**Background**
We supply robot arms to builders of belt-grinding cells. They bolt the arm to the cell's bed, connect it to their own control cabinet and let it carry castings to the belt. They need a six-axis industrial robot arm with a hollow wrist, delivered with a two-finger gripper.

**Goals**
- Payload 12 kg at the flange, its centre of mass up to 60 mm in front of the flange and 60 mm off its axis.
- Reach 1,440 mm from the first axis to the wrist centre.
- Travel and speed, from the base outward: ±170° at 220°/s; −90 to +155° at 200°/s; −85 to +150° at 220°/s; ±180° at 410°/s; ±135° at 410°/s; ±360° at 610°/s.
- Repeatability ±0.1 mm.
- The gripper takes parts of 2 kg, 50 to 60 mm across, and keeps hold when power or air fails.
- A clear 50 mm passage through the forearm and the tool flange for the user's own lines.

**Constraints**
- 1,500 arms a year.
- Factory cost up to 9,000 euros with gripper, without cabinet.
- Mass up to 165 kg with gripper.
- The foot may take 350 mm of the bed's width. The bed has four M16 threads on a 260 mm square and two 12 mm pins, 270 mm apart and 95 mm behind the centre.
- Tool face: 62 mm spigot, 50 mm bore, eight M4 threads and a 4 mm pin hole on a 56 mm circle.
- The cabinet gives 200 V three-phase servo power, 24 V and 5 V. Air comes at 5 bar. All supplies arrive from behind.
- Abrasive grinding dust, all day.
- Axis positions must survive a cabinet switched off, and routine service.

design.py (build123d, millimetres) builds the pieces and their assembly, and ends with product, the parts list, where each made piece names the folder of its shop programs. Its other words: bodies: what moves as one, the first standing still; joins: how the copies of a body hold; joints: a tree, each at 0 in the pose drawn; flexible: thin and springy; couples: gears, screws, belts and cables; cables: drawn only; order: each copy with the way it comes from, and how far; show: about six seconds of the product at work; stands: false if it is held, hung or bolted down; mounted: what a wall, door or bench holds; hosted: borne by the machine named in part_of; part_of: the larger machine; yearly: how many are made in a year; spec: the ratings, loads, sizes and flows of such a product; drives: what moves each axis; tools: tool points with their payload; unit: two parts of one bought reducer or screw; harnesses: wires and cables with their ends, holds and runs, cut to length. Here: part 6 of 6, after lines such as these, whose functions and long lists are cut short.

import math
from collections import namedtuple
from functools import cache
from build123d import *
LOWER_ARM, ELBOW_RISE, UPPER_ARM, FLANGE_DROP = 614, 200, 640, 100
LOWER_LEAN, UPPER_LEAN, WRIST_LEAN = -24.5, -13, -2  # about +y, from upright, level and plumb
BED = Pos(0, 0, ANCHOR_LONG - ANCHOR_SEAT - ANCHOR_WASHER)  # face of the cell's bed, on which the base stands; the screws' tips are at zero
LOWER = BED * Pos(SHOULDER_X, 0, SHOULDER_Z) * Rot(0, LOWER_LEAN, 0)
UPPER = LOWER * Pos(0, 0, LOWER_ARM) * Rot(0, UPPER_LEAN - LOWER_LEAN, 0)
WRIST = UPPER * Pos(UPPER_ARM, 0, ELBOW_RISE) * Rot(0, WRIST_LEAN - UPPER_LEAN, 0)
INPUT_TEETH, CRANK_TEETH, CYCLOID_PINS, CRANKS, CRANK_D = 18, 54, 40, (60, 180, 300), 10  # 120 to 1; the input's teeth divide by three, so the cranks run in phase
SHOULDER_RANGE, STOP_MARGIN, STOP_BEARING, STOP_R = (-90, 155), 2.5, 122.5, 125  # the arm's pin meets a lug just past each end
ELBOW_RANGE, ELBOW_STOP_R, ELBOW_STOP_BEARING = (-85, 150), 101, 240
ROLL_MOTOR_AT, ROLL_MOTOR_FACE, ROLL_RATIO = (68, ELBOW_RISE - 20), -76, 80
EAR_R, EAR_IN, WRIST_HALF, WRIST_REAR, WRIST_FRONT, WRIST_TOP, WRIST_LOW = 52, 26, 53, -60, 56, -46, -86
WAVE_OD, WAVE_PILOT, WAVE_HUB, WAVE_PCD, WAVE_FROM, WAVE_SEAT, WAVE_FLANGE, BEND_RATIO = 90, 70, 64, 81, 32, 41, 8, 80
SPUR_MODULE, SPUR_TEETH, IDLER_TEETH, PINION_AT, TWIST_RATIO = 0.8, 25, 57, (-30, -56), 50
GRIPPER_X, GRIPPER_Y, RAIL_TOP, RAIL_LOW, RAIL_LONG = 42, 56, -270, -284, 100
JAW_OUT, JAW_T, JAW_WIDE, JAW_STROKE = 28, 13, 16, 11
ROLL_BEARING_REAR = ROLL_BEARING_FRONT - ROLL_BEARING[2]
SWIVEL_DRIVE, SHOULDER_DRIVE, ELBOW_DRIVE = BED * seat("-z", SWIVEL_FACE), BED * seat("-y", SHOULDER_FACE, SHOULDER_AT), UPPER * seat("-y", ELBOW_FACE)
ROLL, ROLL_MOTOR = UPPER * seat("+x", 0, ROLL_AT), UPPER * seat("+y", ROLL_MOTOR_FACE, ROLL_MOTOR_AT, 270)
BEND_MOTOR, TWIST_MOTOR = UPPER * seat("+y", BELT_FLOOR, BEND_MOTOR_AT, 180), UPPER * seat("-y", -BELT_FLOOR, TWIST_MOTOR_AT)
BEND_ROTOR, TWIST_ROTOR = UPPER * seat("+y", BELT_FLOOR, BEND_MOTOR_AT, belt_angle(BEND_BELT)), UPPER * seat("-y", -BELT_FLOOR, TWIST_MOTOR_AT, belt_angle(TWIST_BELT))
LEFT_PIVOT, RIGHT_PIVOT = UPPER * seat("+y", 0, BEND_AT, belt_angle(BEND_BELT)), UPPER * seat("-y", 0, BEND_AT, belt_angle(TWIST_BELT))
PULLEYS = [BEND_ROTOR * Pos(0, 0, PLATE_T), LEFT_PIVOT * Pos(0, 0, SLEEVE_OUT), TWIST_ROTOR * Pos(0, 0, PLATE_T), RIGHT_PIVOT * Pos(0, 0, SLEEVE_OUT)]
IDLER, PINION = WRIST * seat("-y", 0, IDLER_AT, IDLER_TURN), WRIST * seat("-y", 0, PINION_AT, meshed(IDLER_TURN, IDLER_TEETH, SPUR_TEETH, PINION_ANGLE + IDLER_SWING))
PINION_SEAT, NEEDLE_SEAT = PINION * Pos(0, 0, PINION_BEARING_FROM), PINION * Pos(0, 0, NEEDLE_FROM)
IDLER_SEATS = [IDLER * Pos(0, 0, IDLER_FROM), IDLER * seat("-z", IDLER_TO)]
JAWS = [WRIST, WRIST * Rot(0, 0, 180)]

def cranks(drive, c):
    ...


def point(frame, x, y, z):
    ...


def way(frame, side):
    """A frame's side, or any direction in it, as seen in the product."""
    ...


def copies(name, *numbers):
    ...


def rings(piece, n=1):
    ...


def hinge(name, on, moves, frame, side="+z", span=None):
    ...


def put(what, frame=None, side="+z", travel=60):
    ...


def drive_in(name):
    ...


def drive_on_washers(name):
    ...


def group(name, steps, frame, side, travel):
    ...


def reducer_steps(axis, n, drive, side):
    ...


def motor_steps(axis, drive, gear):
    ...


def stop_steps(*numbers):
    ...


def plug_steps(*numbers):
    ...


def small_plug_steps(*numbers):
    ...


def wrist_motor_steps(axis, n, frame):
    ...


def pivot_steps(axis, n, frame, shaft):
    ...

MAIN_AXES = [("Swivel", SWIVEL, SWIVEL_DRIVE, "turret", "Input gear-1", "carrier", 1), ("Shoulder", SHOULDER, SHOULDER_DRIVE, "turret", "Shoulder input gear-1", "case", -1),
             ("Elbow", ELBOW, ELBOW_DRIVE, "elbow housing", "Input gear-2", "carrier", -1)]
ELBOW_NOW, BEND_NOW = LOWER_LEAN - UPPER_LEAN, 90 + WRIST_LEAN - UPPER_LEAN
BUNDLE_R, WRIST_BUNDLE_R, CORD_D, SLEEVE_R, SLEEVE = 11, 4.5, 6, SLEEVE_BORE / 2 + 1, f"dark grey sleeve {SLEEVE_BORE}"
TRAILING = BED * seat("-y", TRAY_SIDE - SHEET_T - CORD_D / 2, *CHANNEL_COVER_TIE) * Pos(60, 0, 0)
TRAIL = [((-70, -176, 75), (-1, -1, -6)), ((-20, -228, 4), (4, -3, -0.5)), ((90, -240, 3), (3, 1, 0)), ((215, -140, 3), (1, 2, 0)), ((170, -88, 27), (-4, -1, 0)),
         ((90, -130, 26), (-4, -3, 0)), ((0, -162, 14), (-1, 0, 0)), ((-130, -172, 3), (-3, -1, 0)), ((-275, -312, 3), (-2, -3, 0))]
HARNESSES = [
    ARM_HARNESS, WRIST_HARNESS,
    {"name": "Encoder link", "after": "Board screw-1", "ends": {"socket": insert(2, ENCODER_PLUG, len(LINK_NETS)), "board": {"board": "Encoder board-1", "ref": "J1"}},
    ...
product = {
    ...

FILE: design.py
    # The ranges are the controller's. Stop pins back up both ends of swivel, shoulder and elbow.
    "joints": [
        hinge("swivel", "base", "turret", BED, "+z", [-170, 170]),
        hinge("shoulder", "turret", "lower arm", LOWER, "+y", [lean - LOWER_LEAN for lean in SHOULDER_RANGE]),
        hinge("elbow", "lower arm", "elbow housing", UPPER, "-y", [angle - ELBOW_NOW for angle in ELBOW_RANGE]),
        hinge("roll", "elbow housing", "upper arm", ROLL * Pos(0, 0, ROLL_BEARING_REAR), "+z", [-180, 180]),
        hinge("bend", "upper arm", "wrist", WRIST, "+y", [-135 - BEND_NOW, 135 - BEND_NOW]),
        hinge("twist", "wrist", "flange", WRIST * Pos(0, 0, WRIST_LOW), "-z", [-360, 360]),
        *({"name": jaw, "type": "slide", "on": "flange", "moves": jaw, "at": point(frame, 0, JAW_OUT, RAIL_LOW), "axis": way(frame, "-y"), "range": [0, JAW_STROKE]} for jaw, frame in zip(("left jaw", "right jaw"), JAWS)),
        *(hinge(f"{axis.lower()} rotor", link, f"{axis.lower()} rotor", drive) for axis, _, drive, link, *_ in MAIN_AXES),
        *(hinge(f"{axis.lower()} crank {n}", link, f"{axis.lower()} crank {n}", place) for axis, c, drive, link, *_ in MAIN_AXES for n, place in enumerate(cranks(drive, c), 1)),
        *(hinge(name, on, name, frame) for name, on, frame in [
            ("roll rotor", "elbow housing", ROLL_MOTOR), ("bend rotor", "upper arm", BEND_ROTOR), ("bend input", "upper arm", PULLEYS[1]), ("twist rotor", "upper arm", TWIST_ROTOR),
            ("twist input", "wrist", PULLEYS[3]), ("twist idler", "wrist", IDLER_SEATS[0]), ("twist pinion", "wrist", PINION_SEAT)])],
    "couples": [
        *({"follows": f"{axis.lower()} crank {n}", "drive": axis.lower(), "ratio": sense * CYCLOID_PINS, "between": [f"{axis} crank gear-{n}", f"{axis} reducer {output}-1"], "unit": True}
          for axis, _, _, _, _, output, sense in MAIN_AXES for n in (1, 2, 3)),
        *({"follows": f"{axis.lower()} rotor", "drive": f"{axis.lower()} crank 1", "ratio": -CRANK_TEETH / INPUT_TEETH, "between": [gear, f"{axis} crank gear-1"]} for axis, _, _, _, gear, _, _ in MAIN_AXES),
        {"follows": "roll rotor", "drive": "roll", "ratio": ROLL_RATIO, "between": ["Roll pinion-1", "Roll ring gear-1"], "unit": True},
        {"follows": "bend input", "drive": "bend", "ratio": BEND_RATIO + 1, "between": ["Wave generator-1", "Circular spline-1"], "unit": True},
        {"follows": "bend rotor", "drive": "bend input", "between": ["Pulley-1", "Pulley-2"], "belt": "Bend belt-1"},
        {"follows": "twist pinion", "drive": "twist", "ratio": TWIST_RATIO, "between": ["Twist pinion-1", "Twist ring gear-1"], "unit": True},
        {"follows": "twist idler", "drive": "twist pinion", "ratio": -SPUR_TEETH / IDLER_TEETH, "between": ["Idler gear-1", "Pinion gear-1"]},
        {"follows": "twist input", "drive": "twist idler", "ratio": -IDLER_TEETH / SPUR_TEETH, "between": ["Twist gear shaft-1", "Idler gear-1"]},
        {"follows": "twist rotor", "drive": "twist input", "between": ["Pulley-3", "Pulley-4"], "belt": "Twist belt-1"}],  # this motor also turns one to one with the bend
    # Motor torque x ratio x efficiency (cycloid 0.8, strain wave 0.7, hypoid 0.55), or what the reducer or the pinion's bearings bear where that is less.
    "drives": [*({"joint": axis.lower(), "by": [f"{axis} motor-1", f"{axis} rotor-1"], "rated": rated, "peak": peak, "speed": speed, "brake": True, **({"with": "bend"} if axis == "Twist" else {})}
                 for axis, rated, peak, speed in [("Swivel", 305, 900, 220), ("Shoulder", 780, 1950, 200), ("Elbow", 245, 610, 220), ("Roll", 28, 43, 410), ("Bend", 24, 51, 410), ("Twist", 12, 23, 610)]),
               *({"joint": jaw, "by": ["Gripper body-1", f"Gripper jaw-{n}"], "rated": 160, "peak": 160, "speed": 100} for n, jaw in enumerate(("left jaw", "right jaw"), 1))],
    # The payload is the flange's rating. The gripper fitted here is for work pieces of about 2 kg.
    "tools": [{"on": "Tool flange-1", "at": point(WRIST, 0, 0, -FLANGE_DROP), "payload_kg": 12}],
    "order": [
        put("Base-1"), put(copies("Anchor washer", 1, 2, 3, 4), BED, "+z", 20), drive_in("Anchor bolt"), put(copies("Locating pin", 1, 2), BED, "+z", 45),
        put("Floor liner-1", BED, "+z", 160), put("Pedestal liner-1", BED, "+z", 150), put("Drum liner-1", BED, "+z", 150), put("Rating plate-1", BED, "-y", 15),
        put("Hose fitting-1", BED, "-x", 20), put("Felt ring-1", BED, "+z", 20), drive_in("Box blanking screw"),
        *reducer_steps("Swivel", 1, SWIVEL_DRIVE, "-z"), drive_in("Swivel case screw"),
        {"group": "motor plate", "steps": [put("Swivel motor plate-1"), *plug_steps(1, 6)]},
        *group("turret", [put("Turret-1"), put("Swivel stop pin-1", BED, "-z", 120), put("Stop set screw-1", BED, "+x", 25), put("Swivel buffer-1", BED, "-z", 25),
                          put("@motor plate", BED, "-z", 70), *drive_on_washers("Motor plate screw")], BED, "+z", 60),
        *motor_steps("Swivel", SWIVEL_DRIVE, "Input gear-1"),
        put(copies("Carrier dowel", 1, 2), SHOULDER_DRIVE, "+z", 40), *reducer_steps("Shoulder", 2, SHOULDER_DRIVE, "+z"), *motor_steps("Shoulder", SHOULDER_DRIVE, "Shoulder input gear-1"),
        put("Shipping bracket-1", BED, "+z", 130), drive_in("Bracket screw"),
        *group("lower arm", [put("Lower arm-1"), *stop_steps(1, 2)], LOWER, "-y", 90),
        *drive_on_washers("Shoulder case screw"),
        *reducer_steps("Elbow", 3, ELBOW_DRIVE, "-z"), drive_in("Elbow case screw"),
        put("Elbow housing-1", UPPER, "+y", 80), *motor_steps("Elbow", ELBOW_DRIVE, "Input gear-2"),
        *plug_steps(2, 3, 4, 5, 7, 8, 11, 12), *small_plug_steps(1),
        put("Roll gear seal-1", ROLL, "+z", 140),
        *group("roll shaft", [put("Roll shaft-1"), put(rings("Tail bearing"), ROLL, "-z", 40), put("Roll gear spacer-1", ROLL, "-z", 20), put("Roll ring gear-1", ROLL, "-z", 20), drive_in("Roll gear screw"),
                              put(rings("Roll bearing"), ROLL, "+z", 50), put("Roll collar-1", ROLL, "+z", 30), put("Dowel-1", ROLL, "+z", 20)], ROLL, "+z", 170),
        put("Roll retainer-1", ROLL, "+z", 40), drive_in("Roll retainer screw"), put("Roll seal-1", ROLL, "+z", 40),
        put("Passage seal-1", ROLL, "-z", 20), put("Guide tube-1", ROLL, "-z", 20), drive_in("Guide tube screw"),
        put("Roll pinion shim-1", ROLL_MOTOR, "-z", 50),
        *group("roll pinion", [put("Roll pinion-1"), put(rings("Roll pinion bearing"), ROLL_MOTOR, "-z", 25), put("Circlip-1", ROLL_MOTOR, "-z", 15)], ROLL_MOTOR, "-z", 60),
        *group("seal carrier", [put("Seal carrier-1"), put("Roll input seal-1", ROLL_MOTOR, "-z", 15), put("Seal carrier O-ring-1", ROLL_MOTOR, "+z", 15)], ROLL_MOTOR, "-z", 50),
        put(["Roll motor-1", "Roll rotor-1"], ROLL_MOTOR, "-z", 80), drive_in("Roll motor screw"),
        put("Upper arm-1", ROLL, "+z", 30), {"put": copies("Root washer"), "path": [[25 * v for v in way(UPPER, "+x")], [130 * v for v in way(UPPER, "-z")]]}, drive_in("Root screw"),
        *wrist_motor_steps("Bend", 1, BEND_MOTOR), *wrist_motor_steps("Twist", 2, TWIST_MOTOR),
        {"group": "flange", "steps": [put("Tool flange-1"), put(rings("Twist bearing"), WRIST, "+z", 25), put("Twist gear spacer-1", WRIST, "+z", 20), put("Twist ring gear-1", WRIST, "+z", 20), drive_in("Twist gear screw")]},
        # The needle bearing's cup is pressed flush with the floor of the empty gear room, by a tubular drift over the pinion's bare shank.
        {"group": "twist pinion", "steps": [put("Twist pinion-1"), put(["Needle bearing cup-1", "Needle bearing needles-1"], PINION, "+z", 25)]},
        {"group": "pinion gear", "steps": [put("Pinion gear-1"), put(rings("Twist pinion bearing"), PINION, "+z", 15)]},
        {"group": "idler", "steps": [put("Idler gear-1"), put(rings("Idler bearing", 1), IDLER, "-z", 15), put(rings("Idler bearing", 2), IDLER, "+z", 15)]},
        *group("wrist", [put("Wrist body-1"), *plug_steps(9, 10), *small_plug_steps(2, 3, 4), put("Passage seal-2", WRIST, "-z", 50), put("@twist pinion", WRIST, "-y", 40),
                         put(["Dowel-2", "Idler pin-1"], WRIST, "-y", 25), put("Idler spacer-1", WRIST, "-y", 25), put("@idler", WRIST, "-y", 25), put("Idler spacer-2", WRIST, "-y", 15),
                         put("Twist pinion shim-1", WRIST, "-y", 15), put("@pinion gear", WRIST, "-y", 25), put("Clamp disc-1", WRIST, "-y", 15), drive_in("Twist pinion screw"),
                         put("@flange", WRIST, "-z", 55), put("Twist retainer-1", WRIST, "-z", 20), drive_in("Twist retainer screw"), put("Twist seal-1", WRIST, "-z", 20),
                         put("Twist pinion shim-2", WRIST, "-y", 15), put("Gear cover-1", WRIST, "-y", 20), drive_in("Gear cover screw"), put(rings("Pivot bearing"), WRIST, "-y", 15),
                         put(["Circular spline-1", "Flexspline-1", "Wave generator-1"], WRIST, "+y", 30), drive_in("Bend reducer screw")], UPPER, "+x", 140),
        *pivot_steps("Bend", 1, LEFT_PIVOT, "Bend shaft-1"), drive_in("Wave generator screw"), *pivot_steps("Twist", 2, RIGHT_PIVOT, "Twist gear shaft-1"),
        put("Earth washer-2", LOWER, "-y", 50), drive_in("Arm earth screw"),
        put("Tie post-1", UPPER, "-y", 20), drive_in("Tie post screw"), put("Tray grommet-1", BED, "+y", 20), put("Neck grommet-1", UPPER, "-x", 30),
        *group("outlet plate", [put("Outlet plate-1"), put(["User outlet-1", "Bulkhead fitting-2"], UPPER, "-x", 30)], UPPER, "-x", 50), drive_in("Outlet plate screw"),
        drive_in("Arm blanking screw"), put("Earth washer-1", BED, "-x", 25), drive_in("Earth screw"),
        *group("connector plate", [put("Connector plate-1"), put([*copies("Heavy socket", 1, 2), "User socket-1", "Bulkhead fitting-1", "Inlet cap-1", "Grease nipple-1"], BED, "-x", 30), drive_in("Heavy socket screw"),
                                   drive_in("User socket screw"), put(copies("Standoff", 1, 2, 3, 4), BED, "+x", 20), put("Encoder board-1", BED, "+x", 20), drive_in("Board screw")], BED, "-x", 60),
        drive_in("Connector plate screw"),
        *group("battery", [put("Battery lid-1"), put("Battery-1", BED, "+x", 20), drive_in("Battery screw")], BED, "-x", 60), drive_in("Battery lid screw"),
        *group("deck cover", [put("Deck cover-1"), put("Deck cap-1", BED, "+z", 20), drive_in("Deck cap screw"), put(copies("Deck cap nut", 1, 2), BED, "-z", 15)], BED, "+z", 30),
        drive_in("Deck screw"), put("Cable guide-1", BED, "+z", 30), drive_in("Cable guide screw"),
        put("Channel cover-1", BED, "-y", 20), drive_in("Channel cover screw"), put("Cover plug-1", BED, "-y", 15), put("Lower arm cover-1", LOWER, "-y", 40), drive_in("Arm cover screw"),
        put("Elbow cover-1", UPPER, "-y", 80), drive_in("Elbow cover screw"),
        *group("motor hatch", [put("Motor hatch-1"), put("Grommet-1", UPPER, "-y", 30)], UPPER, "-z", 15), drive_in("Hatch screw"),
        put("Left belt cover-1", UPPER, "+y", 20), drive_in("Left cover screw"), put("Right belt cover-1", UPPER, "-y", 20), drive_in("Right cover screw"),
        *group("valve", [put("Valve-1"), put("Check valve-1", UPPER, "-x", 20), put(copies("Tool fitting", 1, 2), UPPER, "+x", 20)], UPPER, "+z", 30), drive_in("Valve screw"),
        {"group": "pinned gripper", "steps": [put(["Gripper body-1", *copies("Gripper jaw", 1, 2)]), put(copies("Tool dowel", 3, 4), WRIST, "+z", 15)]},
        *group("gripper", [put("Extension-1"), put("Tool dowel-1", WRIST, "+z", 15), put("Tool dowel-2", WRIST, "-z", 15), put("Gripper plate-1", WRIST, "-z", 20), drive_in("Extension screw"),
                           put("@pinned gripper", WRIST, "-z", 20), drive_in("Gripper screw"),
                           put("Finger-1", JAWS[0], "+y", 30), drive_in("Left finger screw"), put("Finger-2", JAWS[1], "+y", 30), drive_in("Right finger screw"),
                           put(copies("Gripper fitting", 1, 2), WRIST, "-y", 20)], WRIST, "-z", 20), drive_in("Tool screw"),
        put(copies("Heavy plug", 1, 2), BED, "-x", 30), put(copies("Locking lever", 1, 3), BED, "-z", 29), put(copies("Locking lever", 2, 4), BED, "+z", 29)],
    "show": [{"move": {"swivel": -40, "shoulder": 30, "elbow": -5, "bend": -33, "twist": 40}, "seconds": 1.3},
             {"move": {"left jaw": JAW_STROKE, "right jaw": JAW_STROKE}, "seconds": 0.4},
             {"move": {"swivel": 10, "shoulder": 40, "elbow": -12, "bend": -125, "twist": 0}, "seconds": 1.3},
             {"move": {"roll": 60, "bend": -145, "twist": 180}, "seconds": 1},
             {"move": {"roll": -60, "twist": -180}, "seconds": 1.2},
             {"move": {"swivel": 0, "shoulder": 0, "elbow": 0, "roll": 0, "bend": 0, "twist": 0}, "seconds": 1.3},
             {"move": {"left jaw": 0, "right jaw": 0}, "seconds": 0.4}],
    "harnesses": HARNESSES,
    "cables": [{"d": CORD_D, "finish": "black rubber", "through": [["turret", point(TRAILING, 0, 0, 0), way(TRAILING, "+x")], *(["base", point(BED, *at), way(BED, ahead)] for at, ahead in TRAIL)]}],
    "stands": False,
    "part_of": "belt-grinding cell, to whose bed it is bolted",
    "mounted": ["Base-1", *copies("Anchor bolt")],
    "spec": {"grams": 132000,
             "mates": [["Tool flange-1", "PCD 56"], ["Base-1", "holes 260"]],
             "loads": [{"on": "Tool flange-1", "newtons": 120, "way": [0, 0, -1], "at": point(WRIST, 0, 0, -FLANGE_DROP)}]},
}
